Our national air sports federation equips its member clubs by open tender. For the new freestyle classes we need a small first-person-view quadcopter on 5 inch propellers, flown hard by learners and mended by volunteers.

1. Quantity: 1,000 a year, all alike.
2. Lift: 17 N from each rotor at full throttle, for a few seconds at a time, in flights of several minutes.
3. Power: the clubs' own six-cell lithium polymer packs, 22.2 V (25.2 V full), 220 g, 76 mm long, with XT60 connectors. Packs are changed without tools.
4. Payload: the pack and a 160 g action camera on its own mount. Take-off mass with both is at most 900 g.
5. Transport: with propellers fitted and the pack off, it lies in a case bay of 340 x 300 mm.
6. Stiffness: at full lift no rotor may rise more than 1 mm against the body, or the flight control becomes unsteady.
7. Video sets from our stock: a camera 20 mm wide, with two M2 threads 6 mm apart on each side, and a transmitter of 44 x 37.8 x 14.4 mm for 7.4 to 17.6 V, with two antennas. The pilot sets the camera anywhere from level to 45 degrees up.
8. It also carries an 868 MHz control receiver with a T antenna, and a satellite receiver.
9. Spares must interchange with club stock: boards on a 30.5 mm square for M3, motors on four M3 screws on a 16 mm circle, propellers with a 5 mm bore and hubs up to 7 mm thick.
10. Crashes are routine. A broken arm is changed at the field with hand tools and no soldering. Spares should fit any corner where that is possible. Antennas should survive a tumble on grass.
11. Weather: dry, 0 to 35 °C.
12. Safety: the pilot can stop all rotors by radio, a lost link stops them too, and all power can be cut by hand.

# The design

**What the lift asks for**

Four rotors at 17 N give 68 N. If I reach 850 g at take-off, which is 8.34 N, that is about eight times the weight. The payload of 380 g then presses on the deck with 0.38 x 80 = 30 N. The harder case is one arm: 17 N upward at its end, with no more than 1 mm of rise.

A 5 inch propeller of 4 inch pitch needs about 30,000 rpm for 17 N, and takes some 0.18 N m. That settles the winding. At 1,300 rpm/V the motor tops out at 22.2 x 1,300 = 28,900 rpm with no load at all. At 2,500 rpm/V it gives only 3.8 mN m an ampere and needs 47 A. I take 1,750 rpm/V: 5.5 mN m an ampere, so 33 A for full lift. The stator, 22 mm across and 8 mm tall, is rated for 35 A for seconds (0.19 N m) and 20 A lasting (0.11 N m). The margin at full throttle is thin, but the duty is short.

**Fitting four discs round a 38 mm box**

The video transmitter is 37.8 mm wide. The deck over it lies at the height of the blades, so the discs have to clear the deck sideways. A square layout would put every motor 18.9 + 5 + 63.5 = 87.4 mm from both centre lines, and would sweep 302 mm each way. The case allows 300 in one direction. So I stretch the layout sideways: motors at 88 mm to each side, but only 70 mm fore and aft. It sweeps 303 x 267 mm. Front and rear discs pass with 13 mm between them, and the blades clear the deck by just under 5 mm.

**Arms that come off**

A single 5 mm plate with four arms has fewest joints, but one broken arm then means stripping the whole craft. I use four separate arms, their roots clamped between a bottom plate and a clamp plate, both 2.5 mm. Two M3 screws hold each root from below. One ends in a nut pressed into the clamp plate, the other in a standoff that carries the deck. The arm is flat and has no top side, so the same piece serves all four corners, two of them turned over.

Each motor's leads end on a small wire board taped to the arm, and three more wires run from there to the speed controller. To change an arm I undo six screws, peel off the board and the lead sleeve, and move them across with the joints intact.

The arm is 10.6 x 5 mm and free for 77 mm, from the clamp plate's edge to the motor's axis. Its second moment is 10.6 x 5³ / 12 = 110 mm⁴. In woven carbon laminate of about 60 GPa, 17 N lifts the end by 17 x 77³ / (3 x 60,000 x 110) = 0.4 mm. In phenolic laminate of about 7.5 GPa it would be 3.1 mm. The stress at the clamp, some 30 MPa, troubles neither: phenolic laminate breaks at about 100 MPa, carbon far above.

So plates and arms are carbon. The first set is for trial assembly, to prove outlines, slots and nut fits. All six frame pieces are routed from sheet, with inside corners of 1.1 mm or more so that a 2 mm cutter can reach them.

**One height for everything inside**

The board stack sets the gap between bottom plate and deck. Arm, clamp plate, nut head, two boards on rubber grommets and the top nuts add up to 5 + 2.5 + 1.5 + 11.6 + 4 = 24.6 mm, so the long standoffs are 25 mm. The transmitter fits behind the stack on two 2 mm rubber pads, with 1.1 mm left above it. Its shelf is a tail of the clamp plate only 28 mm wide, so its sides stay open to the propellers' wash. The deck narrows to 26.6 mm at the stack, where the battery strap passes under it between the nuts. The pack lies on a rubber pad ahead of its leads.

**Camera and nose**

Two side plates stand 20 mm apart in slots of the bottom plate and are trapped under the deck. Each takes two M2 screws: one is the pivot, the other runs in an arc of 6 mm radius whose ends stop the camera at 0 and 45 degrees. Friction holds the angle between. A nose plate doubles the bottom plate where a nose-low landing strikes it first.

**The motor's small clearances**

The base and bell are turned from 7075-T6, and the bell's windows and magnet notches are milled. The air gap is 0.18 mm, so the bearing seats, the stator seat and the bell's bore carry close tolerances. Fourteen magnets sit in a mild steel ring 1.1 mm thick, which runs at about 1.6 T.

The shaft is hardened stainless steel 420, ground 3.99 mm for two 684 bearings. It slides in their inner rings, so the bell comes off by hand once the end screw is out. That screw squeezes a rubber ring which preloads the bearings, and it also takes the lift, through that ring.

The propellers are moulded in polycarbonate, 2,000 a year of each hand. The nut clamps the hub with about 1 kN. At a friction of 0.25 on a mean radius of 4.8 mm that holds 1.2 N m, over six times the motor's peak.

**Antennas that bend**

A rigid bracket would pass a tumble straight into the antenna stems. One TPU moulding grips the two rear standoffs and holds the mast antenna, the second video antenna and the T antenna. At 1,000 a year a mould is justified, so the seats open outwards and let the halves draw fore and aft.

**Supply and wiring**

The pack feeds the speed controller through an XT60 plug and two 14 AWG leads, with a 470 uF capacitor across the supply. A silicone sleeve guards the leads at the deck's window, and a tie below it takes their pull. The flight controller makes 9 V for the transmitter, whose limit of 17.6 V rules out pack voltage, and 5 V for the radios. The camera's cable is 120 mm long, with a bow of slack for the tilt.

**Assembly and service**

Nuts and stack screws go into the clamp plate first. The arms are then clamped, standoffs and nose plate follow, and the finished motors are screwed on from below. Next come wire boards, speed controller, flight controller, transmitter, tail mount and camera. The deck closes the body, and the propellers go on last. For service, the deck's eight screws come out and the satellite module is unplugged; the deck then slides up the battery leads and swings aside.

**Check against the brief**

- Quantity: met. Turning, routing, die cutting and moulding all suit 1,000 a year.
- Lift of 17 N: to be tested. It needs 0.18 of the 0.19 N m available. The flight time on the clubs' packs is to be tested too, and both at 0 °C, where a pack's voltage sags most.
- Pack: met for length and for changing without tools. Four motors draw about 130 A at full throttle through a plug rated for 60 A and leads of 2.1 mm², which warm by some 20 °C a second, so the bursts are to be tested on both. Once a burst, or several close together, has lasted as long as those tests allow, the flight controller throttles back to 60 A until both have had time to cool, which costs lift in a long climb.
- Take-off mass: to be weighed. The pieces come to about 445 g, the wires and the boards' components to some 25 g, so 470 + 380 = 850 g of the 900 allowed. The rest must also cover the fuse and, unless you count it in the 160 g, the camera's mount. The action camera's mount uses the four front deck screws, two of which lie under the pack, and the camera sits ahead of the pack. Mount and balance are to be tested.
- Case bay: met, 303 x 267 mm in 340 x 300.
- Rise of 1 mm: to be tested on the whole frame. The carbon arm alone bends 0.4 mm, which leaves 0.6 mm for its root, the plates that clamp it and the give of the motor's rubber ring. Phenolic laminate would miss, with 3.1 mm in the arm alone. Whether the deck stands one motor's full lift is to be tested too. Carbon is a condition for flight.
- Camera: met, 0 to 45 degrees. At full tilt the lens stands about 3 mm proud of its side plates, so a steep setting risks the glass. This stays open: the side plates must be lengthened to reach past the glass, yet stay out of the picture.
- Radios: met, both receivers and the T antenna are aboard. Interchange sizes: met, with boards on 30.5 mm for M3, motors on four M3 screws at 16 mm, and 5 mm shafts. A 7 mm hub and its nut take 12.9 of the 13.5 mm of shaft above the bell.
- Arm change: met, with no soldering, but the spare needs its own landing pad and fresh tape. Arms fit any corner; propellers need two hands.
- Antennas in a tumble: to be tested.
- Heat: to be tested at 35 °C. Speed controller and transmitter rely on the propellers' wash and must not be left powered for long in still air. Learners will forget that, so the flight controller cuts the transmitter's 9 V when the craft has stood disarmed for a time that the heat test has to set. A switch on the pilot's radio brings it back, and the pilot waits for the picture to return before arming.
- Stopping by radio and on a lost link: to be tested. Pulling the plug cuts all power: met. Guarding the pack against a short: missed. Leaving out a fuse saves mass and resistance, but a lead crushed in a crash could then set the pack alight. The positive lead needs one close to the plug. Its rating has to be worked out from the burst tests on plug and leads, to carry the motors' limit, 4 x 35 = 140 A, for as long as they allow and still open on a short. It also needs a place where it can't swing into the blades. It takes a little of the 50 g in hand and of the voltage.

The model that follows doesn't yet contain the fuse or the longer side plates. They must be in place, and the flight controller's two time limits set from the tests, before we release a craft to your clubs. Trial assembly can go ahead without them.

design.py (build123d, millimetres) builds the pieces and their assembly, and ends with product, the parts list, where each made piece names the folder of its shop programs. Its other words: bodies: what moves as one, the first standing still; joins: how the copies of a body hold; joints: a tree, each at 0 in the pose drawn; holds_by: the pair that keeps a setting, or hand, or load; stops: copies that meet at the end of a range; cables: drawn only; order: each copy with the way it comes from, and how far; show: about six seconds of the product at work; in_place: wound, tied or threaded where it sits; yearly: how many are made in a year; spec: the ratings, loads, sizes and flows of such a product; drives: what moves each axis; tools: tool points with their payload; balances: it walks, flies, swims or balances; tolerances: datums, sizes and fits that matter, by piece. Part 1 of 2:

FILE: design.py
"""Five inch FPV freestyle quadcopter with digital video. The nose points to -y, so +x is the craft's left."""
import math

from build123d import *


# ---- Layout
MOTOR_X, MOTOR_Y = 88, 70
ARM_ANGLE = 27  # from the cross axis
PLATE_T, ARM_T, PAD_T = 2.5, 5, 6
LONG_STANDOFF, STANDOFF_D, STANDOFF_THREAD = 25, 5, 7.5
SHORT_STANDOFF = LONG_STANDOFF - ARM_T - PLATE_T
ARM_Z = PAD_T  # undersides, from the floor up
BOTTOM_Z = ARM_Z - PLATE_T
NOSE_Z = BOTTOM_Z - PLATE_T
MOTOR_Z = CLAMP_Z = ARM_Z + ARM_T
BAY_Z = CLAMP_Z + PLATE_T
TOP_Z = ARM_Z + LONG_STANDOFF
DECK_Z = TOP_Z + PLATE_T
NOSE_POST, TAIL_POST = (15.6, -77.5), (10, 87.5)
ROOT_OUTER, ROOT_INNER = (18.3, 26.5), (10, 38.7)  # the two screws of each arm
STACK_PITCH, SMALL_STACK_PITCH = 30.5, 20  # standard board patterns, M3 and M2
M3_CLEAR, M2_CLEAR, PRESS_NUT_HOLE = 3.2, 2.2, 4.2
PRESS_NUT_D, PRESS_NUT_H, PRESS_NUT_SHANK = 5.6, 1.5, (4.28, 1.5)  # the shank is drawn at the root of its knurl, whose teeth, 4.7 across, broach the hole
WASHER_T, SINK_D = 0.5, 6.7  # SINK_D takes an ISO 10642 M3 head
EDGE_BREAK = 0.4

# ---- Carbon plates: corners (x, y, radius) of the +x half, nose to tail
TOP_EDGE = [(6, -79.5, 7), (10, -83.2, 1.1), (12.8, -83.2, 1.1), (13, -86, 0.5), (19.9, -81.5, 5), (19.9, -74.5, 4), (14.8, -69, 6), (14.8, -36, 8), (13.3, -31, 8),
            (13.3, 18.5, 2), (22.6, 22.5, 2), (22.6, 29, 4), (19.5, 34, 6), (19.5, 73, 10), (14.2, 81, 5), (14.2, 91.8, 4), (6.5, 91.8, 3), (4, 85.5, 2)]
LATTICE_Y = -3.5  # the deck's triangles are mirrored about this line
LATTICE = [[(1.5, 1.8), (10, 1.8), (1.5, 12.5)], [(9.3, 7.5), (9.3, 24), (2.8, 15.8)], [(1.5, 19), (9.8, 30), (1.5, 36.5)]]
WINDOW_R = 1.1
CHEVRON = [(0, -47, 4), (7.8, -48.8, 1.1), (7.8, -45.6, 1.1), (0, -43.4, 4)]
BROW_WINDOW = [(7, -65.3, 1.1), (2, -71.5, 1.1), (3.8, -76.3, 1.1), (7.3, -75, 1.1)]
GILL_X, GILL_Y, GILL_PITCH, GILL_SIZE, GILL_ANGLE = 11, -62, 6.2, (3.6, 2.2), -35
TIE_SLOT_X, TIE_SLOT_W, TIE_SLOTS = 14, 3, [(41, 18), (62, 18)]  # middle and length
NOSE_EDGE = [(0, -89.5, 12), (6.3, -86.8, 1.2), (9.5, -92.5, 1.5), (16.5, -87.5, 8), (19.5, -80, 8), (19.5, -74.5, 4), (14.8, -68, 6)]
NOSE_PLATE_EDGE = [(0, -91.2, 12), (6.3, -88.4, 1.2), (9.5, -94.3, 1.5), (17.5, -89.3, 8), (20.6, -81, 8), (20.6, -74, 4), (14.8, -66, 4), (7, -66, 3), (4, -72, 3)]
ROOT_EDGE = [(14.6, 43.5, 3), (22.8, 29.5, 4), (22.8, 23.3, 4), (21.2, 19.3, 4)]  # 4.5 round an arm's nuts
SHELF_X, SHELF_END, SHELF_WINDOW, TIE_NOTCH_R = 14, 75, (12, 9), 2  # the clamp plate runs on aft and carries the video unit
TAIL_EDGE = [(14.8, 91.8, 4), (6.5, 91.8, 3), (4, 89, 2)]
STACK_WINDOW, LIGHTENING_R = 13, 3  # in both plates under the boards
DRIVER_HOLE = 6  # lets a key reach the stack screws

# ---- Arm: x runs outward from the motor's axis
ARM_W = 10.6
ARM_HEAD = [(-20, ARM_W / 2, 12), (-10.5, 11.8, 4), (-5, 12.8, 3), (0, 10.2, 2), (6.3, 13.2, 2), (9.5, 9.4, 3), (18.5, 6, 14), (26.5, 0, 2.5)]
ARM_SLOT = [(10.5, -2.8, 1.5), (20.5, -1.2, 1.1), (20.5, 1.2, 1.1), (10.5, 2.8, 1.5)]
ARM_ROOT = [(24.5, -31.7, 4), (22.2, -28.5, 3), (22.2, -22.5, 3.5), (14, -22.5, 4), (0.1, -29, 1), (0.1, -39, 1), (7, -43, 4), (15, -43, 3), (19.6, -41.1, 4)]  # as the front left arm lies
MOTOR_PCD, SHAFT_CLEAR = 16, 7  # standard 16 mm motor foot, four M3
LANDING_PAD, LANDING_PAD_AT = (25, 10, 3), -26  # length, width, corner
WIRE_BOARD, WIRE_BOARD_AT, TAPE_T = (30, 9, 1.2), -54, 0.5
PHASE_PITCH, WIRE_PAD_X, WIRE_PAD, MOTOR_WIRE_D = 2.8, 11.3, (6, 2.3), 1.8
SLEEVE_AT, SLEEVE_L, SLEEVE_WALL = -21, 11, 0.3

# ---- Camera and its side plates
CAMERA_W, CAMERA_H, CAMERA_FRONT, CAMERA_BACK = 20, 19.5, 4.5, 13.4  # 20 mm FPV camera, 27.4 long, M2 side threads
CAMERA_PIVOT, CAMERA_TILT, CAMERA_RANGE = (-84.5, 23.2), 20, (0, 45)
CAMERA_SCREW_PITCH, CAMERA_FACE_PITCH, CAMERA_TAPER = 6, 14.5, 3.5
CAMERA_SEAM, CAMERA_VENTS, CAMERA_VENT_PITCH, FACE_SCREW_D, FACE_SCREW_SINK = 5.5, 6, 2, 2.6, 1.2
LENS_D, LENS_L, LENS_COLLAR, GLASS_D = 13.5, 8.5, (14.5, 3.5), 8
HORN_Y, RELIEF_W, RELIEF_H = -83.5, 2.4, 1.3  # the horn stands in a notch of the top plate
SIDE_PLATE_EDGE = [(-89.5, ARM_Z, 0.5), (-91.5, 11, 3), (-100.5, 13.5, 2), (-98.5, 24, 12), (-90.5, DECK_Z, 9), (HORN_Y, DECK_Z, 0.5), (HORN_Y, TOP_Z - RELIEF_H, WINDOW_R),
                   (HORN_Y + RELIEF_W, TOP_Z - RELIEF_H, WINDOW_R), (HORN_Y + RELIEF_W, TOP_Z, 0), (-69, TOP_Z, 1), (-73.5, 19, 6), (-69, ARM_Z, 1)]
SIDE_PLATE_WINDOW = [(-79.5, 10, 1.1), (-74.5, 10, 1.1), (-78.5, 20.5, 1.1)]
TAB_Y, TAB_L, TAB_PLAY = -79.5, 9, 0.25
TAB_SLOT_W = PLATE_T + TAB_PLAY
TAB_SLOT_L = TAB_L + TAB_PLAY + TAB_SLOT_W - math.sqrt(TAB_SLOT_W ** 2 - PLATE_T ** 2)  # the round ends stop the tab at its corners

# ---- Battery pad and strap
BATTERY_PAD_T = 1
BATTERY_PAD_EDGE = [(0, -21, 2), (10.8, -35, 1), (13.3, -35, 1), (13.3, 0, 8), (12.5, 4, 8), (12.5, 36, 6), (10, 41, 2)]
STRAP_W, STRAP_T, STRAP_Y, STRAP_END = 20, 1.5, -1, -10  # it passes under the deck, between the stack nuts; its end folds back as far as x = STRAP_END
STRAP_LOOP = [(13.3, TOP_Z, 0.3), (13.3, DECK_Z - 0.5, 1.6), (29, 36, 9), (31, 50, 11), (13, 60, 40)]
BUCKLE_AT, BUCKLE_SPAN, BUCKLE_WIRE = (30.6, 44.5), 9, 2
PACK_Y = -18  # a 6S pack, 76 long, lies ahead of the leads

# ---- Motor, 2208 outrunner: heights from the top of the arm
STATOR_D, STATOR_H, STATOR_Z, TEETH = 22, 8, 5.6, 12
YOKE_D, TOOTH_W, SHOE_T, SLOT_OPEN = 13.2, 1.7, 0.7, 1.3
END_TURN, COIL_GAP = 1.4, 0.15
AIR_GAP, MAGNET_T, MAGNET_W, MAGNETS = 0.18, 0.9, 3.6, 14  # all tolerances together take 0.15 of the gap
RING_T, RING_Z, RING_H, BOND = 1.1, 4, 8.8, 0.02  # the ring carries half a magnet's flux at under 1.7 T
MAGNET_R = STATOR_D / 2 + AIR_GAP
RING_R = MAGNET_R + MAGNET_T + BOND
RING_TOP, MAGNET_TOP = RING_Z + RING_H, STATOR_Z + STATOR_H
COMB_R, NOTCH_BACK, NOTCH_R, NOTCH_PLAY = 11.3, 13.1, 1.1, 0.1  # a notch in the bell spaces and stops each magnet
BELL_BORE_R = RING_R + RING_T + BOND
BELL_D, BELL_RIM_R, BELL_Z, BELL_TOP, BELL_ROOF = 28.5, 13.8, 3.8, 18.5, 15.5
BELL_HUB_D, BELL_HUB_Z, BELL_WINDOW_Z = 11, 14.5, 14.4
BELL_BAND, BELL_CROWN, PROP_SEAT_D = (8, 12.5), (10.5, 17.3), 13
BELL_WINDOWS, BELL_WINDOW = 6, [(7, -2.6, 1.1), (11.8, -5.4, 2), (13.2, 0, 10), (11.8, 5.4, 2), (7, 2.6, 1.1)]
BEARING_BORE, BEARING_D, BEARING_W, BEARING_SPLIT_D = 4, 9, 4, 5.6  # 684ZZ
RACE_D, RACE_W = 5, 1.2
BEARING_SEAT_D = BEARING_D - 0.01  # a light press fit
JOURNAL_D = BEARING_BORE - 0.01  # a slip fit: the damper ring preloads the bearings, and the bell lifts off by hand
BEARING_Z = (1.5, STATOR_Z + STATOR_H - BEARING_W)
FOOT_D, FOOT_T, SCALLOP_D, SCALLOP_AT = 22, 3.2, 9, 11.5
STATOR_SEAT_D, STATOR_STOP_D, BASE_WAIST_D = 10.8, 12, 7.8
SHAFT_Z, SHAFT_TOP, SHAFT_HOLLOW = 0.7, 32, 2.05
PROP_SHAFT_D, PROP_THREAD_L = 5, 9  # M5 propeller seat, for hubs to 7 thick
BELL_SEAT_D, BELL_PRESS, KNURL_L = 6, 0.03, 1.5  # the ground part of the seat centres the bell, and a knurl by the collar keys it
COLLAR_D, COLLAR_T, SHAFT_TAP_D, SHAFT_TAP_L = 7.2, 0.6, 2.5, 6
LEAD_IN = 0.3

# ---- Propeller, 5 x 4 inch: radius, leading edge y and z, trailing edge y and z, thickness
HUB_D, HUB_H, HUB_BORE, BLADES = 13, 6.5, 5.1, 3
BLADE = [(4, 4.9, 3.8, -4.9, 2.4, 5), (6.5, 4.7, 4.4, -4.6, 1.9, 3.6), (9, 5.1, 5.1, -4.7, 1.4, 2.6),
         (13, 6.6, 6, -5.4, 0.9, 2.1), (20, 8.3, 6.6, -5.5, 0.8, 1.7), (28, 8.5, 6.7, -5, 1.1, 1.5), (38, 7.7, 6.3, -4.3, 1.7, 1.3), (48, 6.5, 5.8, -3.8, 2.5, 1.2),
         (56, 5.2, 5.3, -3.4, 3.1, 1.15), (61, 4.1, 5, -3, 3.4, 1.1), (63.4, 2.6, 4.7, -2.3, 3.7, 1.1)]
AEROFOIL = [(0, 0.6), (0.08, 0.85), (0.2, 0.97), (0.35, 1), (0.55, 0.97), (0.8, 0.8), (1, 0.35)]  # along the chord, share of the thickness: a round nose, and a tail of 0.4
CAMBER, HUB_DRAFT = 0.05, 0.5
HUB_CORE_D, HUB_CORE_L = 1.7, 5  # one core between each two blades, so that the hub is solid behind the roots
# name, side, end, turning (+1 anticlockwise from above), angle of one blade
ROTORS = [("front right", -1, -1, 1, 13), ("front left", 1, -1, -1, 62), ("rear left", 1, 1, 1, 81), ("rear right", -1, 1, -1, 0)]

# ---- Boards and radios
BOARD_T, BOARD_HOLE, GROMMET_D, GROMMET_LIP = 1.6, 4, 6, 2.1  # the grommets are drawn as the nuts squeeze them, from 6.6 high
GROMMET_H = BOARD_T + 2 * GROMMET_LIP
GROMMET_Z = BAY_Z + PRESS_NUT_H
ESC_Z = GROMMET_Z + GROMMET_LIP
FC_Z = ESC_Z + GROMMET_H
ESC_EDGE = [(20.5, -24, 3), (20.5, 23, 3), (10, 23, 1.5), (9, 27.5, 1.5)]
FC_SIZE, FC_SOCKET_Y, VIDEO_SOCKET_X, RECEIVER_SOCKET_X = 38, 15.7, -6.5, 8.2
GPS_PADS_AT, SIGNAL_PITCH = (-5, 10.3), 1.6
PHASE_PAD_X, PHASE_PAD_Y, BATTERY_PAD_AT, ESC_SOCKET_Y = 18.9, (2.6, 7, 11.2), (4.2, 24.4), -20.6
SH_PITCH, SH_HEIGHT, SH_MOUTH = 1, 2.9, 2.6  # JST SH socket, side entry
SIGNAL_D, COAX_D, CAMERA_CABLE_D = 0.8, 1.1, 2.2
PHASE_HOLE, BATTERY_HOLE, CAPACITOR_PADS = 1.6, 2.8, [(-18.3, -21.3), (-15.7, -21.3)]
VIDEO_UNIT, VIDEO_UNIT_Y = (37.8, 44, 14.4), 54  # both sides and most of its underside lie open to the propellers' wash
VIDEO_PAD, VIDEO_TIE_Y = (26, 8, 2), (52, 69.5)  # a rubber pad and a tie at each place
VIDEO_UNIT_Z = BAY_Z + VIDEO_PAD[2]
ANTENNA_PORT_X, ANTENNA_PORT_Z, ANTENNA_PORT = 14, 5.5, (3.4, 1.5)
ELBOW, ELBOW_PIN, ELBOW_FERRULE = 3.6, (2.4, 2.5), (2.2, 4.5)  # MMCX elbow plug
RECEIVER, RECEIVER_Y = (18, 11, 4), 76
CAPACITOR_D, CAPACITOR_L, CAPACITOR_Y, CAPACITOR_PITCH = 8, 20, -31.7, 3.5
CAPACITOR_TAPE_Y = -30.8
CAPACITOR_Z = BAY_Z + TAPE_T / 2 + CAPACITOR_D / 2

# ---- Satellite module and its ties
GPS_BOARD, GPS_CAN, GPS_PATCH, GPS_Y = (21, 22, 0.8), (19, 16, SH_HEIGHT), (18.5, 20, 2.4), 53.5
GPS_CAN_Y, GPS_SOCKET = GPS_Y + 2, (6, 4.3, SH_HEIGHT)
GPS_FRONT = GPS_Y - GPS_BOARD[1] / 2
TIE_W, TIE_T, TIE_HEAD, TIE_GRIP, TIE_Y = 2.5, 0.9, 4.4, 0.1, (47, 61.5)

# ---- Tail mount and antennas
SLEEVE_D, SLEEVE_BORE, MOUNT_H, WEB_T = 8, 4.6, LONG_STANDOFF, 4  # the sleeves stretch over the standoffs, and the deck sits on them
WEB_FRONT = TAIL_POST[1] - 1
MAST_FOOT, MAST_ANGLE = (89, 24), 52
STALK_W, STALK_L, CONE_L, HEAD_W, HEAD_L, HEAD_SLOT = 8.6, 30, 6, 16, 14, (4, 10)
STEM_D, CAP_D, CAP_L = 3.6, 11, 15
MOUNT_GRIP, MOUNT_DRAFT = 0.4, 0.5  # each seat squeezes its antenna
STEM_MOUTH, CAP_MOUTH = 2.6, 9.6  # the mast is open behind, and its antenna snaps in between two lips
SLIT_W, PLUG_WINDOW, PLUG_WINDOW_AT = 1.6, (5.8, 7), (-2, 19.4)  # an elbow plug goes through the web, its lead through a slit
SOCKET_AT, SOCKET_D, SOCKET_L, TAIL_STEM = (4.4, 88, 19.8), 7, 16, 13  # second antenna
DIPOLE_AT, DIPOLE_HALF, DIPOLE_WIRE, DIPOLE_TIP = (95, 10.5), 73, 1.4, (2.6, 14)
DIPOLE_HUB, CLIP_D, CLIP_W, CLIP_MOUTH = (5, 22), 8.5, 11, 3.6

# ---- Battery lead, XT60 plug
PLUG_MOUTH, PLUG_YAW, PLUG_PITCH, PLUG_ROLL = (-57.5, -6, 34), -20, 28, 20
PLUG_W, PLUG_T, PLUG_L, PLUG_CAP_L, PLUG_PIN_PITCH, PLUG_PIN_D = 15.6, 8.2, 16, 10.5, 7.2, 3.5
PLUG_GRIP, PLUG_RIBS = (10, 5, 0.3), 3  # a ribbed hollow in each broad face
LEAD_D, LEAD_AT = 3.5, (4.28, 25.55)  # side by side in a window of the deck
GUARD_WALL, GUARD_L = 1, 6  # a sleeve keeps the leads off the window's edge, and a tie under the deck takes their pull

UP = (Align.CENTER, Align.CENTER, Align.MIN)
DOWN = (Align.CENTER, Align.CENTER, Align.MAX)


def rounded(corners):
    """A face from corners (x, y, radius)."""
    with BuildSketch() as face:
        with BuildLine():
            FilletPolyline(*[c[:2] for c in corners], radius=[c[2] for c in corners], close=True)
        make_face()
    return face.sketch


def both_sides(half):
    return half + [(-x, y, r) for x, y, r in reversed(half) if x]


def forward(corners):
    return [(x, -y, r) for x, y, r in corners]


def pair(x, y):
    return [(-x, y), (x, y)]


def four(x, y):
    return pair(x, -y) + pair(x, y)


def polar(r, angle):
    return r * math.cos(math.radians(angle)), r * math.sin(math.radians(angle))


def on_arm(x, y):
    """A point of the frame as the front left arm has it."""
    p = Vector(x - MOTOR_X, y + MOTOR_Y).rotate(Axis.Z, ARM_ANGLE)
    return p.X, p.Y


def lattice(skip_front=False):
    """The deck's triangular windows."""
    return [[(side * x, LATTICE_Y + end * y, WINDOW_R) for x, y in triangle] for side in (-1, 1) for end in (-1, 1) for triangle in LATTICE
            if not (skip_front and end < 0 and triangle is LATTICE[-1])]


LONG_POSTS = pair(*NOSE_POST) + pair(*TAIL_POST)
SHORT_POSTS = pair(ROOT_INNER[0], -ROOT_INNER[1]) + pair(*ROOT_OUTER)
ROOT_NUTS = pair(ROOT_OUTER[0], -ROOT_OUTER[1]) + pair(*ROOT_INNER)
STACK = four(STACK_PITCH / 2, STACK_PITCH / 2)
MOTOR_HOLES = [polar(MOTOR_PCD / 2, 45 + 90 * k) for k in range(4)]
ARM_HOLES = [on_arm(x, -y) for x, y in (ROOT_OUTER, ROOT_INNER)]
SIDE_PLATE_X = (CAMERA_W + PLATE_T) / 2


# ---------------------------------------------------------------- frame
def make_top_plate():
    with BuildPart() as plate:
        with BuildSketch():
            add(rounded(both_sides(TOP_EDGE)))
            for window in [*lattice(), both_sides(CHEVRON), BROW_WINDOW, [(-x, y, r) for x, y, r in BROW_WINDOW]]:
                add(rounded(window), mode=Mode.SUBTRACT)
            for side in (-1, 1):
                with Locations(*[(side * GILL_X, GILL_Y + k * GILL_PITCH) for k in (-1, 0, 1)]):
                    SlotOverall(*GILL_SIZE, rotation=side * GILL_ANGLE, mode=Mode.SUBTRACT)
            for y, length in TIE_SLOTS:
                with Locations(*pair(TIE_SLOT_X, y)):
                    SlotOverall(length, TIE_SLOT_W, rotation=90, mode=Mode.SUBTRACT)
        extrude(amount=PLATE_T)
        chamfer([edge for face in plate.faces().filter_by(Plane.XY) for edge in face.outer_wire().edges()], EDGE_BREAK)
        with Locations(*[(x, y, PLATE_T) for x, y in LONG_POSTS + SHORT_POSTS]):
            CounterSinkHole(M3_CLEAR / 2, SINK_D / 2, counter_sink_angle=90)
    return plate.part


def make_bottom_plate():
    edge = NOSE_EDGE + [(14.8, -47, 4)] + forward(ROOT_EDGE)[1:] + ROOT_EDGE[:0:-1] + [(14.8, 47, 4)] + TAIL_EDGE
    with BuildPart() as plate:
        with BuildSketch():
            add(rounded(both_sides(edge)))
            RectangleRounded(STACK_WINDOW, STACK_WINDOW, LIGHTENING_R, mode=Mode.SUBTRACT)
            with Locations(*pair(SIDE_PLATE_X, TAB_Y)):
                SlotOverall(TAB_SLOT_L, TAB_SLOT_W, rotation=90, mode=Mode.SUBTRACT)
        extrude(amount=PLATE_T)
        with Locations(*LONG_POSTS, *SHORT_POSTS, *ROOT_NUTS):
            Hole(M3_CLEAR / 2)
        with Locations(*STACK):
            Hole(DRIVER_HOLE / 2)
    return plate.part


def make_clamp_plate():
    nose, shelf = forward([(0, 40.5, 6), (7, 43.5, 4)] + ROOT_EDGE), [(SHELF_X, 44.5, 6), (SHELF_X, SHELF_END, 3)]
    with BuildPart() as plate:
        with BuildSketch():
            add(rounded(both_sides(nose + ROOT_EDGE[:0:-1] + shelf)))
            RectangleRounded(STACK_WINDOW, STACK_WINDOW, LIGHTENING_R, mode=Mode.SUBTRACT)
            with Locations((0, sum(VIDEO_TIE_Y) / 2)):
                RectangleRounded(*SHELF_WINDOW, LIGHTENING_R, mode=Mode.SUBTRACT)
            with Locations(*[notch for y in VIDEO_TIE_Y for notch in pair(SHELF_X + TIE_NOTCH_R / 2, y)]):
                Circle(TIE_NOTCH_R, mode=Mode.SUBTRACT)
        extrude(amount=PLATE_T)
        with Locations(*SHORT_POSTS):
            Hole(M3_CLEAR / 2)
        with Locations(*ROOT_NUTS, *STACK):
            Hole(PRESS_NUT_HOLE / 2)
        with Locations(*four(SMALL_STACK_PITCH / 2, SMALL_STACK_PITCH / 2)):
            Hole(M2_CLEAR / 2)
    return plate.part


def make_nose_plate():
    """Lies countersunk side down."""
    with BuildPart() as plate:
        extrude(rounded(both_sides(NOSE_PLATE_EDGE)), amount=PLATE_T, dir=(0, 0, 1))
        with Locations(*[(x, y, PLATE_T) for x, y in pair(*NOSE_POST)]):
            CounterSinkHole(M3_CLEAR / 2, SINK_D / 2, counter_sink_angle=90)
    return plate.part


def make_arm():
    """One piece for all four corners: two are turned over."""
    root = [(*on_arm(x, y), r) for x, y, r in ARM_ROOT]
    root[0], root[-1] = (root[0][0], ARM_W / 2, root[0][2]), (root[-1][0], -ARM_W / 2, root[-1][2])
    with BuildPart() as arm:
        extrude(rounded(root + forward(ARM_HEAD) + ARM_HEAD[-2::-1]), amount=ARM_T, dir=(0, 0, 1))
        chamfer(arm.faces().filter_by(Plane.XY).edges(), EDGE_BREAK)
        extrude(rounded(ARM_SLOT), amount=ARM_T, dir=(0, 0, 1), mode=Mode.SUBTRACT)
        Hole(SHAFT_CLEAR / 2)
        with Locations(*MOTOR_HOLES, *ARM_HOLES):
            Hole(M3_CLEAR / 2)
    return arm.part


def make_side_plate():
    """Drawn flat: its x is the frame's y, and its y the height."""
    half = [(TAB_L / 2 + RELIEF_W, ARM_Z, 0), (TAB_L / 2 + RELIEF_W, ARM_Z + RELIEF_H, WINDOW_R), (TAB_L / 2, ARM_Z + RELIEF_H, WINDOW_R), (TAB_L / 2, BOTTOM_Z + 0.3, 0.5)]
    tab = [(TAB_Y + x, y, r) for x, y, r in both_sides(half)]
    with BuildPart() as plate:
        with BuildSketch():
            add(rounded(SIDE_PLATE_EDGE + tab))
            add(rounded(SIDE_PLATE_WINDOW), mode=Mode.SUBTRACT)
            with BuildLine(mode=Mode.PRIVATE) as swing:
                CenterArc(CAMERA_PIVOT, CAMERA_SCREW_PITCH, -90 - CAMERA_RANGE[1] + 1, CAMERA_RANGE[1] - CAMERA_RANGE[0] - 2)
            SlotArc(swing.line.edge(), M2_CLEAR, mode=Mode.SUBTRACT)
        extrude(amount=PLATE_T)
        with Locations(CAMERA_PIVOT):
            Hole(M2_CLEAR / 2)
    return plate.part


def standoff(length):
    with BuildPart() as post:
        Cylinder(STANDOFF_D / 2, length, align=UP)
        chamfer(post.edges().filter_by(GeomType.CIRCLE), 0.2)
        Hole(2.5 / 2)
        with Locations(Plane.XY.offset(length), Plane.YX):
            Hole(3 / 2, STANDOFF_THREAD)
    return post.part


def make_long_standoff():
    return standoff(LONG_STANDOFF)


def make_short_standoff():
    return standoff(SHORT_STANDOFF)


def slab(length, width, height, radius):
    with BuildPart() as block:
        with BuildSketch():
            RectangleRounded(length, width, radius)
        extrude(amount=height)
    return block.part


def make_landing_pad():
    return slab(*LANDING_PAD[:2], PAD_T, LANDING_PAD[2])


def make_video_pad():
    return slab(*VIDEO_PAD, 2)


def make_foam_tape():
    return slab(*WIRE_BOARD[:2], TAPE_T, 1)


def make_battery_pad():
    with BuildPart() as pad:
        with BuildSketch():
            add(rounded(both_sides(BATTERY_PAD_EDGE)))
            for window in lattice(skip_front=True):
                add(rounded(window), mode=Mode.SUBTRACT)
        extrude(amount=BATTERY_PAD_T)
    return pad.part


MAST = Plane((0, *MAST_FOOT), x_dir=(1, 0, 0), z_dir=(0, *polar(1, MAST_ANGLE)))
SOCKET = Plane(SOCKET_AT, x_dir=(0, 0, 1), z_dir=(0, 1, 0))
DIPOLE = Plane((0, *DIPOLE_AT), x_dir=(0, 1, 0), z_dir=(1, 0, 0))
CAP_AT = STALK_L + CONE_L
MAST_SECTIONS = [(-4, STALK_W), (STALK_L, STALK_W), (CAP_AT, HEAD_W), (CAP_AT + HEAD_L - 6, HEAD_W), (CAP_AT + HEAD_L - 2.5, HEAD_W - 1), (CAP_AT + HEAD_L, HEAD_W - 2.6)]


def sleeve_cores(length):
    """The bores widen downward, with draft."""
    r = SLEEVE_BORE / 2
    with BuildPart() as cores:
        with Locations(*[(x, y, TOP_Z) for x, y in pair(*TAIL_POST)]):
            Cone(r + length * math.tan(math.radians(MOUNT_DRAFT)), r, length, align=DOWN)
    return cores.part


def tail_body():
    """Sleeves for the tail standoffs and their web, the antenna mast, a socket for the second antenna and a clip for the dipole, all still solid."""
    with BuildPart() as body:
        for along, width in MAST_SECTIONS:
            with BuildSketch(MAST.offset(along)):
                RegularPolygon(width / 2, 8, major_radius=False, rotation=22.5)
        loft(ruled=True)
        split(bisect_by=Plane((0, WEB_FRONT, 0), z_dir=(0, 1, 0)))
        with BuildSketch(Plane.XY.offset(ARM_Z)):
            with Locations(*pair(*TAIL_POST)):
                Circle(SLEEVE_D / 2)
            with Locations((0, WEB_FRONT + WEB_T / 2)):
                Rectangle(2 * TAIL_POST[0], WEB_T)
        extrude(amount=MOUNT_H)
        with BuildSketch(SOCKET):
            Circle(SOCKET_D / 2)
        extrude(amount=SOCKET_L, taper=MOUNT_DRAFT)
        with BuildSketch(Plane.YZ):
            with Locations(DIPOLE_AT):
                Circle(CLIP_D / 2)
                Rectangle(DIPOLE_AT[0] - TAIL_POST[1], CLIP_D, align=(Align.MAX, Align.CENTER))
        extrude(amount=CLIP_W / 2, both=True)
    return body.part


def make_tail_mount():
    body, cores, top = tail_body(), sleeve_cores(MOUNT_H), CAP_AT + HEAD_L
    with BuildPart() as mount:
        add(body)
        add(cores, mode=Mode.SUBTRACT)
        for start, d, mouth in ((-6, STEM_D, STEM_MOUTH), (CAP_AT, CAP_D, CAP_MOUTH)):
            with BuildSketch(MAST.offset(start)):
                Circle((d - MOUNT_GRIP) / 2)
                Rectangle(mouth, HEAD_W / 2, align=(Align.CENTER, Align.MIN))
            extrude(amount=top - start, mode=Mode.SUBTRACT)
        with Locations(MAST.offset(top)):
            Box(HEAD_SLOT[0], HEAD_W / 2, HEAD_SLOT[1], align=(Align.CENTER, Align.MAX, Align.MAX), mode=Mode.SUBTRACT)
        with BuildSketch(SOCKET.offset(SOCKET_L)):
            Circle((STEM_D - MOUNT_GRIP / 2) / 2)
            Rectangle(SLIT_W, SOCKET_D, align=(Align.CENTER, Align.MAX))
        extrude(amount=WEB_FRONT - SOCKET_AT[1] - SOCKET_L, taper=MOUNT_DRAFT, mode=Mode.SUBTRACT)
        with Locations((PLUG_WINDOW_AT[0], TAIL_POST[1], PLUG_WINDOW_AT[1])):
            Box(PLUG_WINDOW[0], 4 * WEB_T, PLUG_WINDOW[1], mode=Mode.SUBTRACT)
        with BuildSketch(Plane.YZ):
            with Locations(DIPOLE_AT):
                Circle((DIPOLE_HUB[0] - MOUNT_GRIP) / 2)
                Polygon(*[(y, way * z) for way in (-1, 1) for y, z in [(0, CLIP_MOUTH / 2), (2, CLIP_MOUTH / 2), (CLIP_D / 2, DIPOLE_HUB[0] / 2 + LEAD_IN)][::-way]], align=None)
        extrude(amount=CLIP_W / 2, both=True, mode=Mode.SUBTRACT)
        with Locations(Plane((0, *DIPOLE_AT), z_dir=(0, -1, 0))):
            Cylinder(STEM_D / 2, 12, align=UP, mode=Mode.SUBTRACT)
    return mount.part


# ---------------------------------------------------------------- rotor drive
def turned(profile):
    """A solid of revolution about z from (radius, z) points."""
    with BuildPart() as solid:
        with BuildSketch(Plane.XZ):
            Polygon(*profile, align=None)
        revolve(axis=Axis.Z)
    return solid.part


def make_motor_base():
    top, seat, stator = STATOR_Z + STATOR_H, BEARING_SEAT_D / 2, STATOR_SEAT_D / 2 - BOND
    with BuildPart() as base:
        with BuildSketch(Plane.XZ):
            Polygon((seat + LEAD_IN, 0), (FOOT_D / 2, 0), (FOOT_D / 2, FOOT_T - 0.6), (FOOT_D / 2 - 0.6, FOOT_T), (STATOR_STOP_D / 2, FOOT_T), (STATOR_STOP_D / 2, STATOR_Z),
                    (stator, STATOR_Z), (stator, top - 0.2), (stator - 0.2, top), (seat + 0.2, top), (seat, top - 0.2), (seat, BEARING_Z[1]), (BASE_WAIST_D / 2, BEARING_Z[1]),
                    (BASE_WAIST_D / 2, BEARING_Z[0] + BEARING_W), (seat, BEARING_Z[0] + BEARING_W), (seat, LEAD_IN), align=None)
        revolve(axis=Axis.Z)
        with PolarLocations(SCALLOP_AT, 4):
            Cylinder(SCALLOP_D / 2, FOOT_T, align=UP, mode=Mode.SUBTRACT)
        with Locations(*MOTOR_HOLES):
            Cylinder(3 / 2, FOOT_T, align=UP, mode=Mode.SUBTRACT)
    return base.part


def magnet_notch():
    """It runs out into the bell's open middle."""
    half, start = (MAGNET_W + NOTCH_PLAY) / 2, COMB_R - 2
    return rounded([(start, -half, NOTCH_R), (NOTCH_BACK, -half, NOTCH_R), (NOTCH_BACK, half, NOTCH_R), (start, half, NOTCH_R)])


def make_bell():
    r, seat, hub, notch = BELL_D / 2, BELL_SEAT_D / 2, BELL_HUB_D / 2, magnet_notch()
    with BuildPart() as bell:
        with BuildSketch(Plane.XZ):
            with BuildLine():
                Polyline((r, BELL_BAND[0]), (r, BELL_BAND[1]))
                TangentArc((r, BELL_BAND[1]), BELL_CROWN, tangent=(0, 1))
                Polyline(BELL_CROWN, (PROP_SEAT_D / 2, BELL_TOP), (seat, BELL_TOP), (seat, BELL_HUB_Z + LEAD_IN), (seat + LEAD_IN, BELL_HUB_Z), (hub, BELL_HUB_Z), (hub, BELL_ROOF),
                         (COMB_R, BELL_ROOF), (COMB_R, RING_TOP), (BELL_BORE_R, RING_TOP), (BELL_BORE_R, BELL_Z + LEAD_IN), (BELL_BORE_R + LEAD_IN, BELL_Z), (BELL_RIM_R, BELL_Z))
                TangentArc((r, BELL_BAND[0]), (BELL_RIM_R, BELL_Z), tangent=(0, -1))
            make_face()
        revolve(axis=Axis.Z)
        with BuildSketch(Plane.XY.offset(RING_TOP)):
            with PolarLocations(0, MAGNETS):
                add(notch)
        extrude(amount=MAGNET_TOP - RING_TOP, mode=Mode.SUBTRACT)
        with BuildSketch(Plane.XY.offset(BELL_WINDOW_Z)):
            with PolarLocations(0, BELL_WINDOWS):
                add(rounded(BELL_WINDOW))
        extrude(amount=BELL_TOP - BELL_WINDOW_Z, mode=Mode.SUBTRACT)
    return bell.part


def make_flux_ring():
    return turned([(RING_R, 0), (RING_R + RING_T, 0), (RING_R + RING_T, RING_H - 0.2), (RING_R + RING_T - 0.2, RING_H), (RING_R, RING_H)])


def make_motor_shaft():
    journal, seat, prop, shoulder = JOURNAL_D / 2, (BELL_SEAT_D + BELL_PRESS) / 2, PROP_SHAFT_D / 2, BEARING_Z[1] + BEARING_W
    return turned([(SHAFT_TAP_D / 2, SHAFT_Z), (journal - LEAD_IN, SHAFT_Z), (journal, SHAFT_Z + LEAD_IN), (journal, shoulder), (prop, shoulder), (prop, BELL_HUB_Z - COLLAR_T),
                   (COLLAR_D / 2, BELL_HUB_Z - COLLAR_T), (COLLAR_D / 2, BELL_HUB_Z), (seat, BELL_HUB_Z), (seat, BELL_TOP - 0.1 - LEAD_IN), (seat - LEAD_IN, BELL_TOP - 0.1), (prop, BELL_TOP - 0.1),
                   (prop, SHAFT_TOP - 0.5), (prop - 0.5, SHAFT_TOP), (SHAFT_HOLLOW / 2, SHAFT_TOP), (SHAFT_HOLLOW / 2, SHAFT_Z + SHAFT_TAP_L), (SHAFT_TAP_D / 2, SHAFT_Z + SHAFT_TAP_L)])


def make_stator_core():
    with BuildPart() as core:
        with BuildSketch():
            Circle(STATOR_D / 2)
            Circle(STATOR_D / 2 - SHOE_T, mode=Mode.SUBTRACT)
            with PolarLocations(STATOR_D / 2, TEETH, 180 / TEETH):
                Rectangle(4 * SHOE_T, SLOT_OPEN, mode=Mode.SUBTRACT)
            with PolarLocations(0, TEETH):
                Rectangle(STATOR_D / 2 - SHOE_T / 2, TOOTH_W, align=(Align.MIN, Align.CENTER))
            Circle(YOKE_D / 2)
            Circle(STATOR_SEAT_D / 2, mode=Mode.SUBTRACT)
        extrude(amount=STATOR_H)
    return core.part


def make_winding():
    """Twelve coils and the ring of their links."""
    inner, outer = YOKE_D / 2 + 0.1, STATOR_D / 2 - SHOE_T - 0.4
    with BuildPart() as coil:
        for x in (inner, outer):
            with BuildSketch(Plane.YZ.offset(x)):
                with Locations((0, STATOR_H / 2)):
                    RectangleRounded(2 * (x * math.tan(math.pi / TEETH) - COIL_GAP), STATOR_H + 2 * END_TURN, END_TURN)
        loft()
        Box(STATOR_D, TOOTH_W, STATOR_H, align=UP, mode=Mode.SUBTRACT)
    with BuildPart() as winding:
        with PolarLocations(0, TEETH):
            add(coil.part)
        with BuildSketch(Plane.XY.offset(-END_TURN - 0.2)):
            Circle(inner + 1.2)
            Circle(inner + 0.4, mode=Mode.SUBTRACT)
        extrude(amount=0.8)
    return winding.part


def make_magnet():
    with BuildPart() as magnet:
        with BuildSketch():
            Circle(MAGNET_R + MAGNET_T)
            Circle(MAGNET_R, mode=Mode.SUBTRACT)
            Rectangle(RING_R, MAGNET_W, align=(Align.MIN, Align.CENTER), mode=Mode.INTERSECT)
        extrude(amount=STATOR_H)
    return magnet.part


def camber_line(row, hand, t):
    """The point at t (0 the middle of the leading, 1 of the trailing edge's round) midway through a blade's section."""
    r, lead_y, lead_z, trail_y, trail_z, thick = row
    nose, tail = (thick * AEROFOIL[k][1] / 2 for k in (0, -1))
    chord = lead_y - trail_y - nose - tail
    return Vector(r, hand * (lead_y - nose - chord * t), lead_z + (trail_z - lead_z) * t + 4 * CAMBER * chord * t * (1 - t))


def blade_section(row, hand):
    middle = [camber_line(row, hand, t) for t, _ in AEROFOIL]
    along = [(camber_line(row, hand, t + 0.01) - camber_line(row, hand, t - 0.01)).normalized() for t, _ in AEROFOIL]
    half = [row[5] * share / 2 for _, share in AEROFOIL]
    upper, lower = ([p + Vector(0, way.Z, -way.Y) * (h * side * hand) for p, way, h in zip(middle, along, half)] for side in (1, -1))
    stations = [t for t, _ in AEROFOIL]
    return Face(Wire([Edge.make_spline(upper, parameters=stations), Edge.make_three_point_arc(upper[-1], middle[-1] + along[-1] * half[-1], lower[-1]),
                      Edge.make_spline(lower[::-1], parameters=[1 - t for t in stations[::-1]]), Edge.make_three_point_arc(lower[0], middle[0] - along[0] * half[0], upper[0])]))


def propeller(hand):
    lean = HUB_H * math.tan(math.radians(HUB_DRAFT))
    with BuildPart() as blade:
        loft([blade_section(row, hand) for row in BLADE])
    with BuildPart() as prop:
        Cone(HUB_D / 2, HUB_D / 2 - lean, HUB_H, align=UP, rotation=(0, 0, 180 / BLADES))
        with PolarLocations(0, BLADES):
            add(blade.part)
        Hole(HUB_BORE / 2)
        with PolarLocations((HUB_D + HUB_BORE) / 4, BLADES, 180 / BLADES):
            Cone(HUB_CORE_D / 2, HUB_CORE_D / 2 - lean, HUB_CORE_L, align=UP, mode=Mode.SUBTRACT)
    return prop.part


def make_anticlockwise_propeller():
    return propeller(1)


def make_clockwise_propeller():
    return propeller(-1)


# ---------------------------------------------------------------- boards
def make_wire_board():
    return slab(*WIRE_BOARD, 1)


def make_speed_controller():
    with BuildPart() as board:
        extrude(rounded(both_sides(ESC_EDGE)), amount=BOARD_T, dir=(0, 0, 1))
        with Locations(*STACK):
            Hole(BOARD_HOLE / 2)
        with Locations(*pair(*BATTERY_PAD_AT)):
            Hole(BATTERY_HOLE / 2)
        with Locations(*[pad for y in PHASE_PAD_Y for pad in four(PHASE_PAD_X, y)]):
            Hole(PHASE_HOLE / 2)
    return board.part


def make_flight_controller():
    with BuildPart() as board:
        with BuildSketch():
            RectangleRounded(FC_SIZE, FC_SIZE, 3)
        extrude(amount=BOARD_T)
        with Locations(*STACK):
            Hole(BOARD_HOLE / 2)
    return board.part


# ---------------------------------------------------------------- bought units
CAMERA_AXIS_Z = -CAMERA_SCREW_PITCH / 2  # the camera's origin is its pivot; it looks along -y
CAMERA_FACE = Plane((0, -CAMERA_FRONT, CAMERA_AXIS_Z), x_dir=(1, 0, 0), z_dir=(0, -1, 0))
FACE_SCREWS = four(CAMERA_FACE_PITCH / 2, CAMERA_FACE_PITCH / 2)


def make_camera():
    with BuildPart() as case:
        with BuildSketch(CAMERA_FACE):
            RectangleRounded(CAMERA_W, CAMERA_H, 2.2)
        extrude(amount=CAMERA_TAPER - CAMERA_FRONT - CAMERA_BACK)
        for along, inset in ((CAMERA_TAPER, 0), (0, 2 * CAMERA_TAPER)):
            with BuildSketch(CAMERA_FACE.offset(along - CAMERA_FRONT - CAMERA_BACK)):
                RectangleRounded(CAMERA_W - inset, CAMERA_H - inset, 2.2)
        loft()
        fillet(case.faces().sort_by(Axis.Y)[0].edges(), 0.8)
        with Locations(CAMERA_FACE):
            Cone(LENS_COLLAR[0] / 2, LENS_D / 2 - 0.3, LENS_COLLAR[1], align=UP)
            with Locations(*FACE_SCREWS):
                Cylinder(FACE_SCREW_D / 2 + 0.2, FACE_SCREW_SINK, align=DOWN, mode=Mode.SUBTRACT)
        with BuildSketch(CAMERA_FACE.offset(-CAMERA_SEAM)):
            RectangleRounded(CAMERA_W, CAMERA_H, 2.2)
            RectangleRounded(CAMERA_W - 0.5, CAMERA_H - 0.5, 2, mode=Mode.SUBTRACT)
        extrude(amount=-0.3, mode=Mode.SUBTRACT)
        with Locations((0, CAMERA_SEAM / 2 - CAMERA_FRONT, CAMERA_AXIS_Z + CAMERA_H / 2)):
            with GridLocations(CAMERA_VENT_PITCH, 0, CAMERA_VENTS, 1):
                Box(1.2, 0.7, 0.4, align=DOWN, mode=Mode.SUBTRACT)
        for side in (-1, 1):
            with Locations(*[Plane((side * CAMERA_W / 2, 0, z), z_dir=(side, 0, 0)) for z in (0, -CAMERA_SCREW_PITCH)]):
                Hole(1, 3.5)
    return case.part


def make_lens_barrel():
    r, glass, foot = LENS_D / 2, GLASS_D / 2, LENS_COLLAR[1]
    return turned([(0, foot), (r - 0.8, foot), (r - 0.8, foot + 0.4), (r, foot + 0.8), (r, LENS_L - 0.5), (r - 0.5, LENS_L), (glass + 0.8, LENS_L), (glass + 0.7, LENS_L - 0.3),
                   (glass + 0.2, LENS_L - 0.3), (glass, LENS_L - 0.6), (0, LENS_L - 0.6)])


def make_face_screw():
    """Only its cross-recessed head is drawn"""
    r, height = FACE_SCREW_D / 2, FACE_SCREW_SINK - 0.3
    with BuildPart() as head:
        Cylinder(r, height, align=UP)
        fillet(head.edges().sort_by(Axis.Z)[-1], 0.4)
        with Locations(*[Location((0, 0, height), (0, 0, angle)) for angle in (45, -45)]):
            Box(1.6, 0.4, 0.5, align=DOWN, mode=Mode.SUBTRACT)
    return head.part


def make_lens_glass():
    with BuildPart() as glass:
        with BuildSketch(Plane.XZ):
            with BuildLine():
                Polyline((0, 1.6), (0, 0), (GLASS_D / 2, 0))
                TangentArc((0, 1.6), (GLASS_D / 2, 0), tangent=(1, 0))
            make_face()
        revolve(axis=Axis.Z)
    return glass.part


def make_video_unit():
    width, length, height = VIDEO_UNIT
    with BuildPart() as unit:
        with BuildSketch(Plane.XZ):
            RectangleRounded(width, height, 2, align=(Align.CENTER, Align.MIN))
        extrude(amount=length / 2, both=True)
        with Locations(Plane((width / 2, 0, height / 2), x_dir=(0, 1, 0), z_dir=(1, 0, 0))):
            with Locations((-9, 0)):
                Box(9, 3.2, 12, mode=Mode.SUBTRACT)  # USB-C
            with Locations((8, 0)):
                Box(12, 1.4, 12, mode=Mode.SUBTRACT)  # microSD
        with Locations(*[Plane((x, length / 2, ANTENNA_PORT_Z), z_dir=(0, 1, 0)) for x in (-ANTENNA_PORT_X, ANTENNA_PORT_X)]):
            Cylinder(ANTENNA_PORT[0] / 2, ANTENNA_PORT[1], align=UP)  # MMCX
            with Locations((0, 0, ANTENNA_PORT[1])):
                Cylinder(ELBOW_PIN[0] / 2, ELBOW_PIN[1], align=DOWN, mode=Mode.SUBTRACT)
    return unit.part


def make_elbow_plug():
    """Its pin points down, and its lead leaves along x."""
    with BuildPart() as plug:
        Box(ELBOW, ELBOW, ELBOW, align=UP)
        Cylinder(ELBOW_PIN[0] / 2 + 0.01, ELBOW_PIN[1] - 0.1, align=DOWN)
        with Locations(Plane.YZ.offset(ELBOW / 2) * Pos(0, ELBOW / 2)):
            Cylinder(ELBOW_FERRULE[0] / 2, ELBOW_FERRULE[1], align=UP)
    return plug.part


def make_antenna_cap():
    return turned([(0, 0), (CAP_D / 2, 0), (CAP_D / 2, CAP_L - 1.5), (CAP_D / 2 - 1.5, CAP_L), (0, CAP_L)])


def antenna_stem(length):
    return turned([(0, -length), (STEM_D / 2 - 0.6, -length), (STEM_D / 2, 1 - length), (STEM_D / 2, 0), (0, 0)])


def make_mast_stem():
    return antenna_stem(STALK_L)


def make_tail_stem():
    return antenna_stem(TAIL_STEM)


def make_dipole():
    half = [(DIPOLE_HUB[0] / 2, DIPOLE_HUB[1] / 2 - 3), (DIPOLE_WIRE / 2, DIPOLE_HUB[1] / 2), (DIPOLE_WIRE / 2, DIPOLE_HALF - DIPOLE_TIP[1]),
            (DIPOLE_TIP[0] / 2, DIPOLE_HALF - DIPOLE_TIP[1]), (DIPOLE_TIP[0] / 2, DIPOLE_HALF), (0, DIPOLE_HALF)]
    return turned([(r, -z) for r, z in half[::-1]] + half)


def make_receiver():
    return slab(*RECEIVER, 1.5)


def make_gps_can():
    return slab(*GPS_CAN, 0.5)


def make_gps_socket():
    """JST SH, four ways; its mouth looks forward."""
    width, depth, height = GPS_SOCKET
    with BuildPart() as socket:
        Box(width, depth, height, align=(Align.CENTER, Align.MIN, Align.MIN))
        with Locations((0, 0, height / 2)):
            Box(width - 1.2, 1, height - 1.2, mode=Mode.SUBTRACT)
    return socket.part


def make_gps_board():
    return slab(*GPS_BOARD, 1)


def make_gps_patch():
    return slab(*GPS_PATCH, 2)


GPS_TOP = DECK_Z + GPS_CAN[2] + GPS_BOARD[2] + GPS_PATCH[2]


def closed_tie(inside, head_at):
    """A cable tie drawn tight round a face that lies flat; its head stands on the -x side."""
    with BuildPart() as tie:
        with BuildSketch():
            add(inside)
            offset(amount=TIE_T)
            add(inside, mode=Mode.SUBTRACT)
        extrude(amount=TIE_W / 2, both=True)
        with Locations(head_at):
            Box(TIE_HEAD - 1, TIE_HEAD - 1, TIE_HEAD, align=(Align.MAX, Align.MIN, Align.CENTER))
    return tie.part


def make_cable_tie():
    """Round the satellite module and the deck."""
    x = TIE_SLOT_X - TIE_SLOT_W / 2 + 0.3
    return closed_tie(rounded(both_sides([(x, TOP_Z + TIE_GRIP, 0.3), (x, DECK_Z + 2.5, 2), (GPS_PATCH[0] / 2 + 1, GPS_TOP - TIE_GRIP, 1)])), (-x - 0.3, DECK_Z + 1.5))


def make_video_tie():
    """Round the video unit and its shelf."""
    x, top = VIDEO_UNIT[0] / 2, VIDEO_UNIT_Z + VIDEO_UNIT[2]
    return closed_tie(rounded(both_sides([(SHELF_X - 0.3, CLAMP_Z + TIE_GRIP, 0.3), (x, VIDEO_UNIT_Z + 1.2, 2), (x, top - TIE_GRIP, 2)])), (-x - 0.3, VIDEO_UNIT_Z + 5))


def round_the_leads(wall):
    with BuildSketch() as face:
        SlotCenterToCenter(LEAD_D, LEAD_D + 2 * wall, rotation=90)
    return face.sketch


def make_lead_guard():
    outside, inside = round_the_leads(GUARD_WALL), round_the_leads(0)
    with BuildPart() as guard:
        extrude(outside, amount=GUARD_L)
        extrude(inside, amount=GUARD_L, mode=Mode.SUBTRACT)
    return guard.part


def make_lead_tie():
    return closed_tie(round_the_leads(GUARD_WALL - 2 * TIE_GRIP), (-LEAD_D / 2 - GUARD_WALL - 0.1, -LEAD_D / 2))


def make_battery_strap():
    """Drawn flat and slack: one end is sewn round the buckle, the other runs through it and hooks back on itself."""
    inside = rounded(both_sides(STRAP_LOOP))
    band, doubled = (offset(inside, layers * STRAP_T) for layers in (1, 2))
    with BuildPart() as strap:
        with BuildSketch():
            add(doubled)
            with Locations((STRAP_END, BUCKLE_AT[1] + BUCKLE_SPAN / 2)):
                Rectangle(4 * STRAP_W, 2 * STRAP_W, align=(Align.MIN, Align.MIN), mode=Mode.INTERSECT)
            add(band)
            add(inside, mode=Mode.SUBTRACT)
            with Locations(BUCKLE_AT):
                with GridLocations(0, BUCKLE_SPAN, 1, 2):
                    Circle(BUCKLE_WIRE / 2 + STRAP_T)
                    Circle(BUCKLE_WIRE / 2, mode=Mode.SUBTRACT)
        extrude(amount=STRAP_W / 2, both=True)
    return strap.part

def make_buckle():
    with BuildPart() as buckle:
        with BuildSketch(Plane.YZ):
            RectangleRounded(BUCKLE_SPAN + BUCKLE_WIRE, STRAP_W + 3 * BUCKLE_WIRE, 1.5 * BUCKLE_WIRE)
            RectangleRounded(BUCKLE_SPAN - BUCKLE_WIRE, STRAP_W + BUCKLE_WIRE, BUCKLE_WIRE / 2, mode=Mode.SUBTRACT)
        extrude(amount=BUCKLE_WIRE / 2, both=True)
        fillet(buckle.faces().filter_by(Axis.X).edges(), BUCKLE_WIRE / 2 - 0.01)
    return buckle.part


def make_solder_joint():
    """The bead over a wire's end on its pad."""
    with BuildPart() as bead:
        with BuildSketch():
            SlotOverall(WIRE_PAD[0] - 1.5, WIRE_PAD[1])
        extrude(amount=MOTOR_WIRE_D)
        fillet(bead.edges().group_by(Axis.Z)[-1], 1.1)
    return bead.part


def make_capacitor():
    r = CAPACITOR_D / 2
    return turned([(0, 0), (r - 0.4, 0), (r, 0.4), (r, 1.6), (r - 0.4, 2.1), (r, 2.6), (r, CAPACITOR_L - 0.4), (r - 0.4, CAPACITOR_L), (0, CAPACITOR_L)])


def plug_section(inset):
    """XT60: two corners are cut off as its key."""
    w, t, cut = PLUG_W / 2 - inset, PLUG_T / 2 - inset, 2.6 - inset / 2
    return rounded([(t, w, 0.5), (-t, w, 0.5), (-t, cut - w, 0.5), (cut - t, -w, 0.5), (t - cut, -w, 0.5), (t, cut - w, 0.5)])


def make_plug():
    with BuildPart() as plug:
        extrude(plug_section(0), amount=PLUG_L, dir=(0, 0, 1))
        extrude(plug_section(0.8), amount=PLUG_L / 2, dir=(0, 0, 1), mode=Mode.SUBTRACT)
        with Locations((0, PLUG_PIN_PITCH / 2), (0, -PLUG_PIN_PITCH / 2)):
            Hole(PLUG_PIN_D / 2)
        width, length, depth = PLUG_GRIP
        with BuildSketch(*[Plane((side * PLUG_T / 2, 1.2, PLUG_L - 1 - length / 2), x_dir=(0, 1, 0), z_dir=(-side, 0, 0)) for side in (-1, 1)]):
            RectangleRounded(width, length, 0.5)
            with GridLocations(0, length / (PLUG_RIBS + 1), 1, PLUG_RIBS):
                Rectangle(width - 1.5, 0.5, mode=Mode.SUBTRACT)
        extrude(amount=depth, mode=Mode.SUBTRACT)
    return plug.part


def make_plug_pin():
    r = PLUG_PIN_D / 2
    return turned([(0, 1), (r - 0.6, 1), (r, 1.8), (r, PLUG_L + 4), (0, PLUG_L + 4)])


def make_plug_cap():
    with BuildPart() as cap:
        with BuildSketch():
            RectangleRounded(PLUG_T, PLUG_W, 2.6)
        with BuildSketch(Plane.XY.offset(PLUG_CAP_L)):
            RectangleRounded(PLUG_T - 1, PLUG_W - 2, 3)
        loft()
        with Locations((0, PLUG_PIN_PITCH / 2), (0, -PLUG_PIN_PITCH / 2)):
            Hole(LEAD_D / 2 + 0.2)
    return cap.part


def make_lead_sleeve():
    with BuildPart() as sleeve:
        with BuildSketch(Plane.YZ):
            RectangleRounded(3 * MOTOR_WIRE_D + 0.4 + 2 * SLEEVE_WALL, MOTOR_WIRE_D + 0.2 + 2 * SLEEVE_WALL, 1.1)
            RectangleRounded(3 * MOTOR_WIRE_D + 0.4, MOTOR_WIRE_D + 0.2, 1.1 - SLEEVE_WALL, mode=Mode.SUBTRACT)
        extrude(amount=SLEEVE_L / 2, both=True)
    return sleeve.part


def make_grommet():
    r, neck = GROMMET_D / 2, BOARD_HOLE / 2
    return turned([(1.5, 0), (r, 0), (r, GROMMET_LIP), (neck, GROMMET_LIP), (neck, GROMMET_LIP + BOARD_T), (r, GROMMET_LIP + BOARD_T), (r, GROMMET_H), (1.5, GROMMET_H)])


# ---------------------------------------------------------------- standard parts
def screw(d, length, head, key, depth):
    """head: its (radius, z) points from the shank up; key: the socket across flats."""
    with BuildPart() as part:
        with BuildSketch(Plane.XZ):
            Polygon((0, -length), (d * 0.38, -length), (d / 2, d * 0.12 - length), *head, (0, head[-1][1]), align=None)
        revolve(axis=Axis.Z)
        with BuildSketch(Plane.XY.offset(head[-1][1])):
            RegularPolygon(key / 2, 6, major_radius=False)
        extrude(amount=-depth, mode=Mode.SUBTRACT)
    return part.part


def button_screw(length, d=3):
    return screw(d, length, [(d / 2, 0), (0.95 * d, 0), (0.95 * d, 0.08 * d), (0.86 * d, 0.22 * d), (0.66 * d, 0.42 * d), (0.42 * d, 0.55 * d)], 0.64 * d, 0.35 * d)


def sunk_screw(length):
    return screw(3, length, [(1.5, -1.85), (SINK_D / 2, 0)], 2, 1.1)


def make_deck_screw():
    return sunk_screw(8)


def make_nose_screw():
    return sunk_screw(10)


def make_motor_screw():
    return button_screw(8)


def make_tail_screw():
    return button_screw(8)


def make_short_arm_screw():
    return button_screw(12)


def make_long_arm_screw():
    return button_screw(16)


def make_stack_screw():
    return button_screw(20)


def make_shaft_screw():
    return button_screw(5, SHAFT_TAP_D)


def make_camera_screw():
    return screw(2, 5, [(1, 0), (2, 0), (2, 0.7), (1.2, 1.6)], 1.3, 0.9)


def ring(bore, outside, height):
    return turned([(bore / 2, 0), (outside / 2, 0), (outside / 2, height), (bore / 2, height)])


def make_press_nut():
    (d, length), head = PRESS_NUT_SHANK, PRESS_NUT_D / 2
    return turned([(1.5, -length), (d / 2 - LEAD_IN, -length), (d / 2, LEAD_IN - length), (d / 2, 0), (head, 0), (head, PRESS_NUT_H), (1.5, PRESS_NUT_H)])


def make_stack_nut():
    with BuildPart() as nut:
        with BuildSketch():
            RegularPolygon(5.5 / 2, 6, major_radius=False)
        extrude(amount=2.4)
        with Locations((0, 0, 2.4)):
            Cone(2.6, 2.2, 1.6, align=UP)
        Hole(3 / 2)
    return nut.part


def make_propeller_nut():
    with BuildPart() as nut:
        with BuildSketch():
            RegularPolygon(4, 6, major_radius=False)
        extrude(amount=4.2)
        add(turned([(0, 0), (5.9, 0), (5.9, 0.7), (3.8, 1.7), (3.8, 5.3), (3.2, 5.9), (0, 5.9)]))
        Hole(PROP_SHAFT_D / 2)
    return nut.part


def make_bearing_inner():
    bore, split, low, high = BEARING_BORE / 2, BEARING_SPLIT_D / 2, (BEARING_W - RACE_W) / 2, (BEARING_W + RACE_W) / 2
    return turned([(bore, 0), (split, 0), (split, low), (RACE_D / 2, low), (RACE_D / 2, high), (split, high), (split, BEARING_W), (bore, BEARING_W)])


def make_bearing_outer():
    """With its shields, and its balls as one ring that runs in the inner race"""
    bore, shield = BEARING_SPLIT_D / 2 + 0.05, BASE_WAIST_D / 2 - 0.1
    balls, low, high = RACE_D / 2 + 0.05, (BEARING_W - RACE_W) / 2 + 0.02, (BEARING_W + RACE_W) / 2 - 0.02
    return turned([(bore, 0.3), (shield, 0.3), (shield, 0), (BEARING_D / 2, 0), (BEARING_D / 2, BEARING_W), (shield, BEARING_W), (shield, BEARING_W - 0.3), (bore, BEARING_W - 0.3),
                   (bore, high), (balls, high), (balls, low), (bore, low)])


def make_shaft_washer():
    return ring(2.7, 6, WASHER_T)


def make_arm_washer():
    return ring(M3_CLEAR, 7, WASHER_T)


def make_damper_ring():
    with BuildPart() as o_ring:
        Torus(2.5, 0.5)
    return o_ring.part


# ---------------------------------------------------------------- places
def corner(side, end):
    """On top of an arm at its motor's axis, x outward along the arm."""
    return Location((side * MOTOR_X, end * MOTOR_Y, MOTOR_Z), (0, 0, math.degrees(math.atan2(end * math.sin(math.radians(ARM_ANGLE)), side * math.cos(math.radians(ARM_ANGLE))))))


OVER = Rot(180, 0, 0)
CORNERS = [corner(side, end) for _, side, end, _, _ in ROTORS]
ARMS = [at * (OVER if side == end else Pos(0, 0, -ARM_T)) for at, (_, side, end, _, _) in zip(CORNERS, ROTORS)]
SPINDLES = [Location((side * MOTOR_X, end * MOTOR_Y, MOTOR_Z), (0, 0, angle)) for _, side, end, _, angle in ROTORS]
CAMERA = Location((0, *CAMERA_PIVOT), (-CAMERA_TILT, 0, 0))
CAMERA_SEATS = [CAMERA * Location((side * (CAMERA_W / 2 + PLATE_T), 0, z), (0, side * 90, 0)) for side in (-1, 1) for z in (0, -CAMERA_SCREW_PITCH)]
VIDEO_FRONT, VIDEO_BACK = VIDEO_UNIT_Y - VIDEO_UNIT[1] / 2, VIDEO_UNIT_Y + VIDEO_UNIT[1] / 2
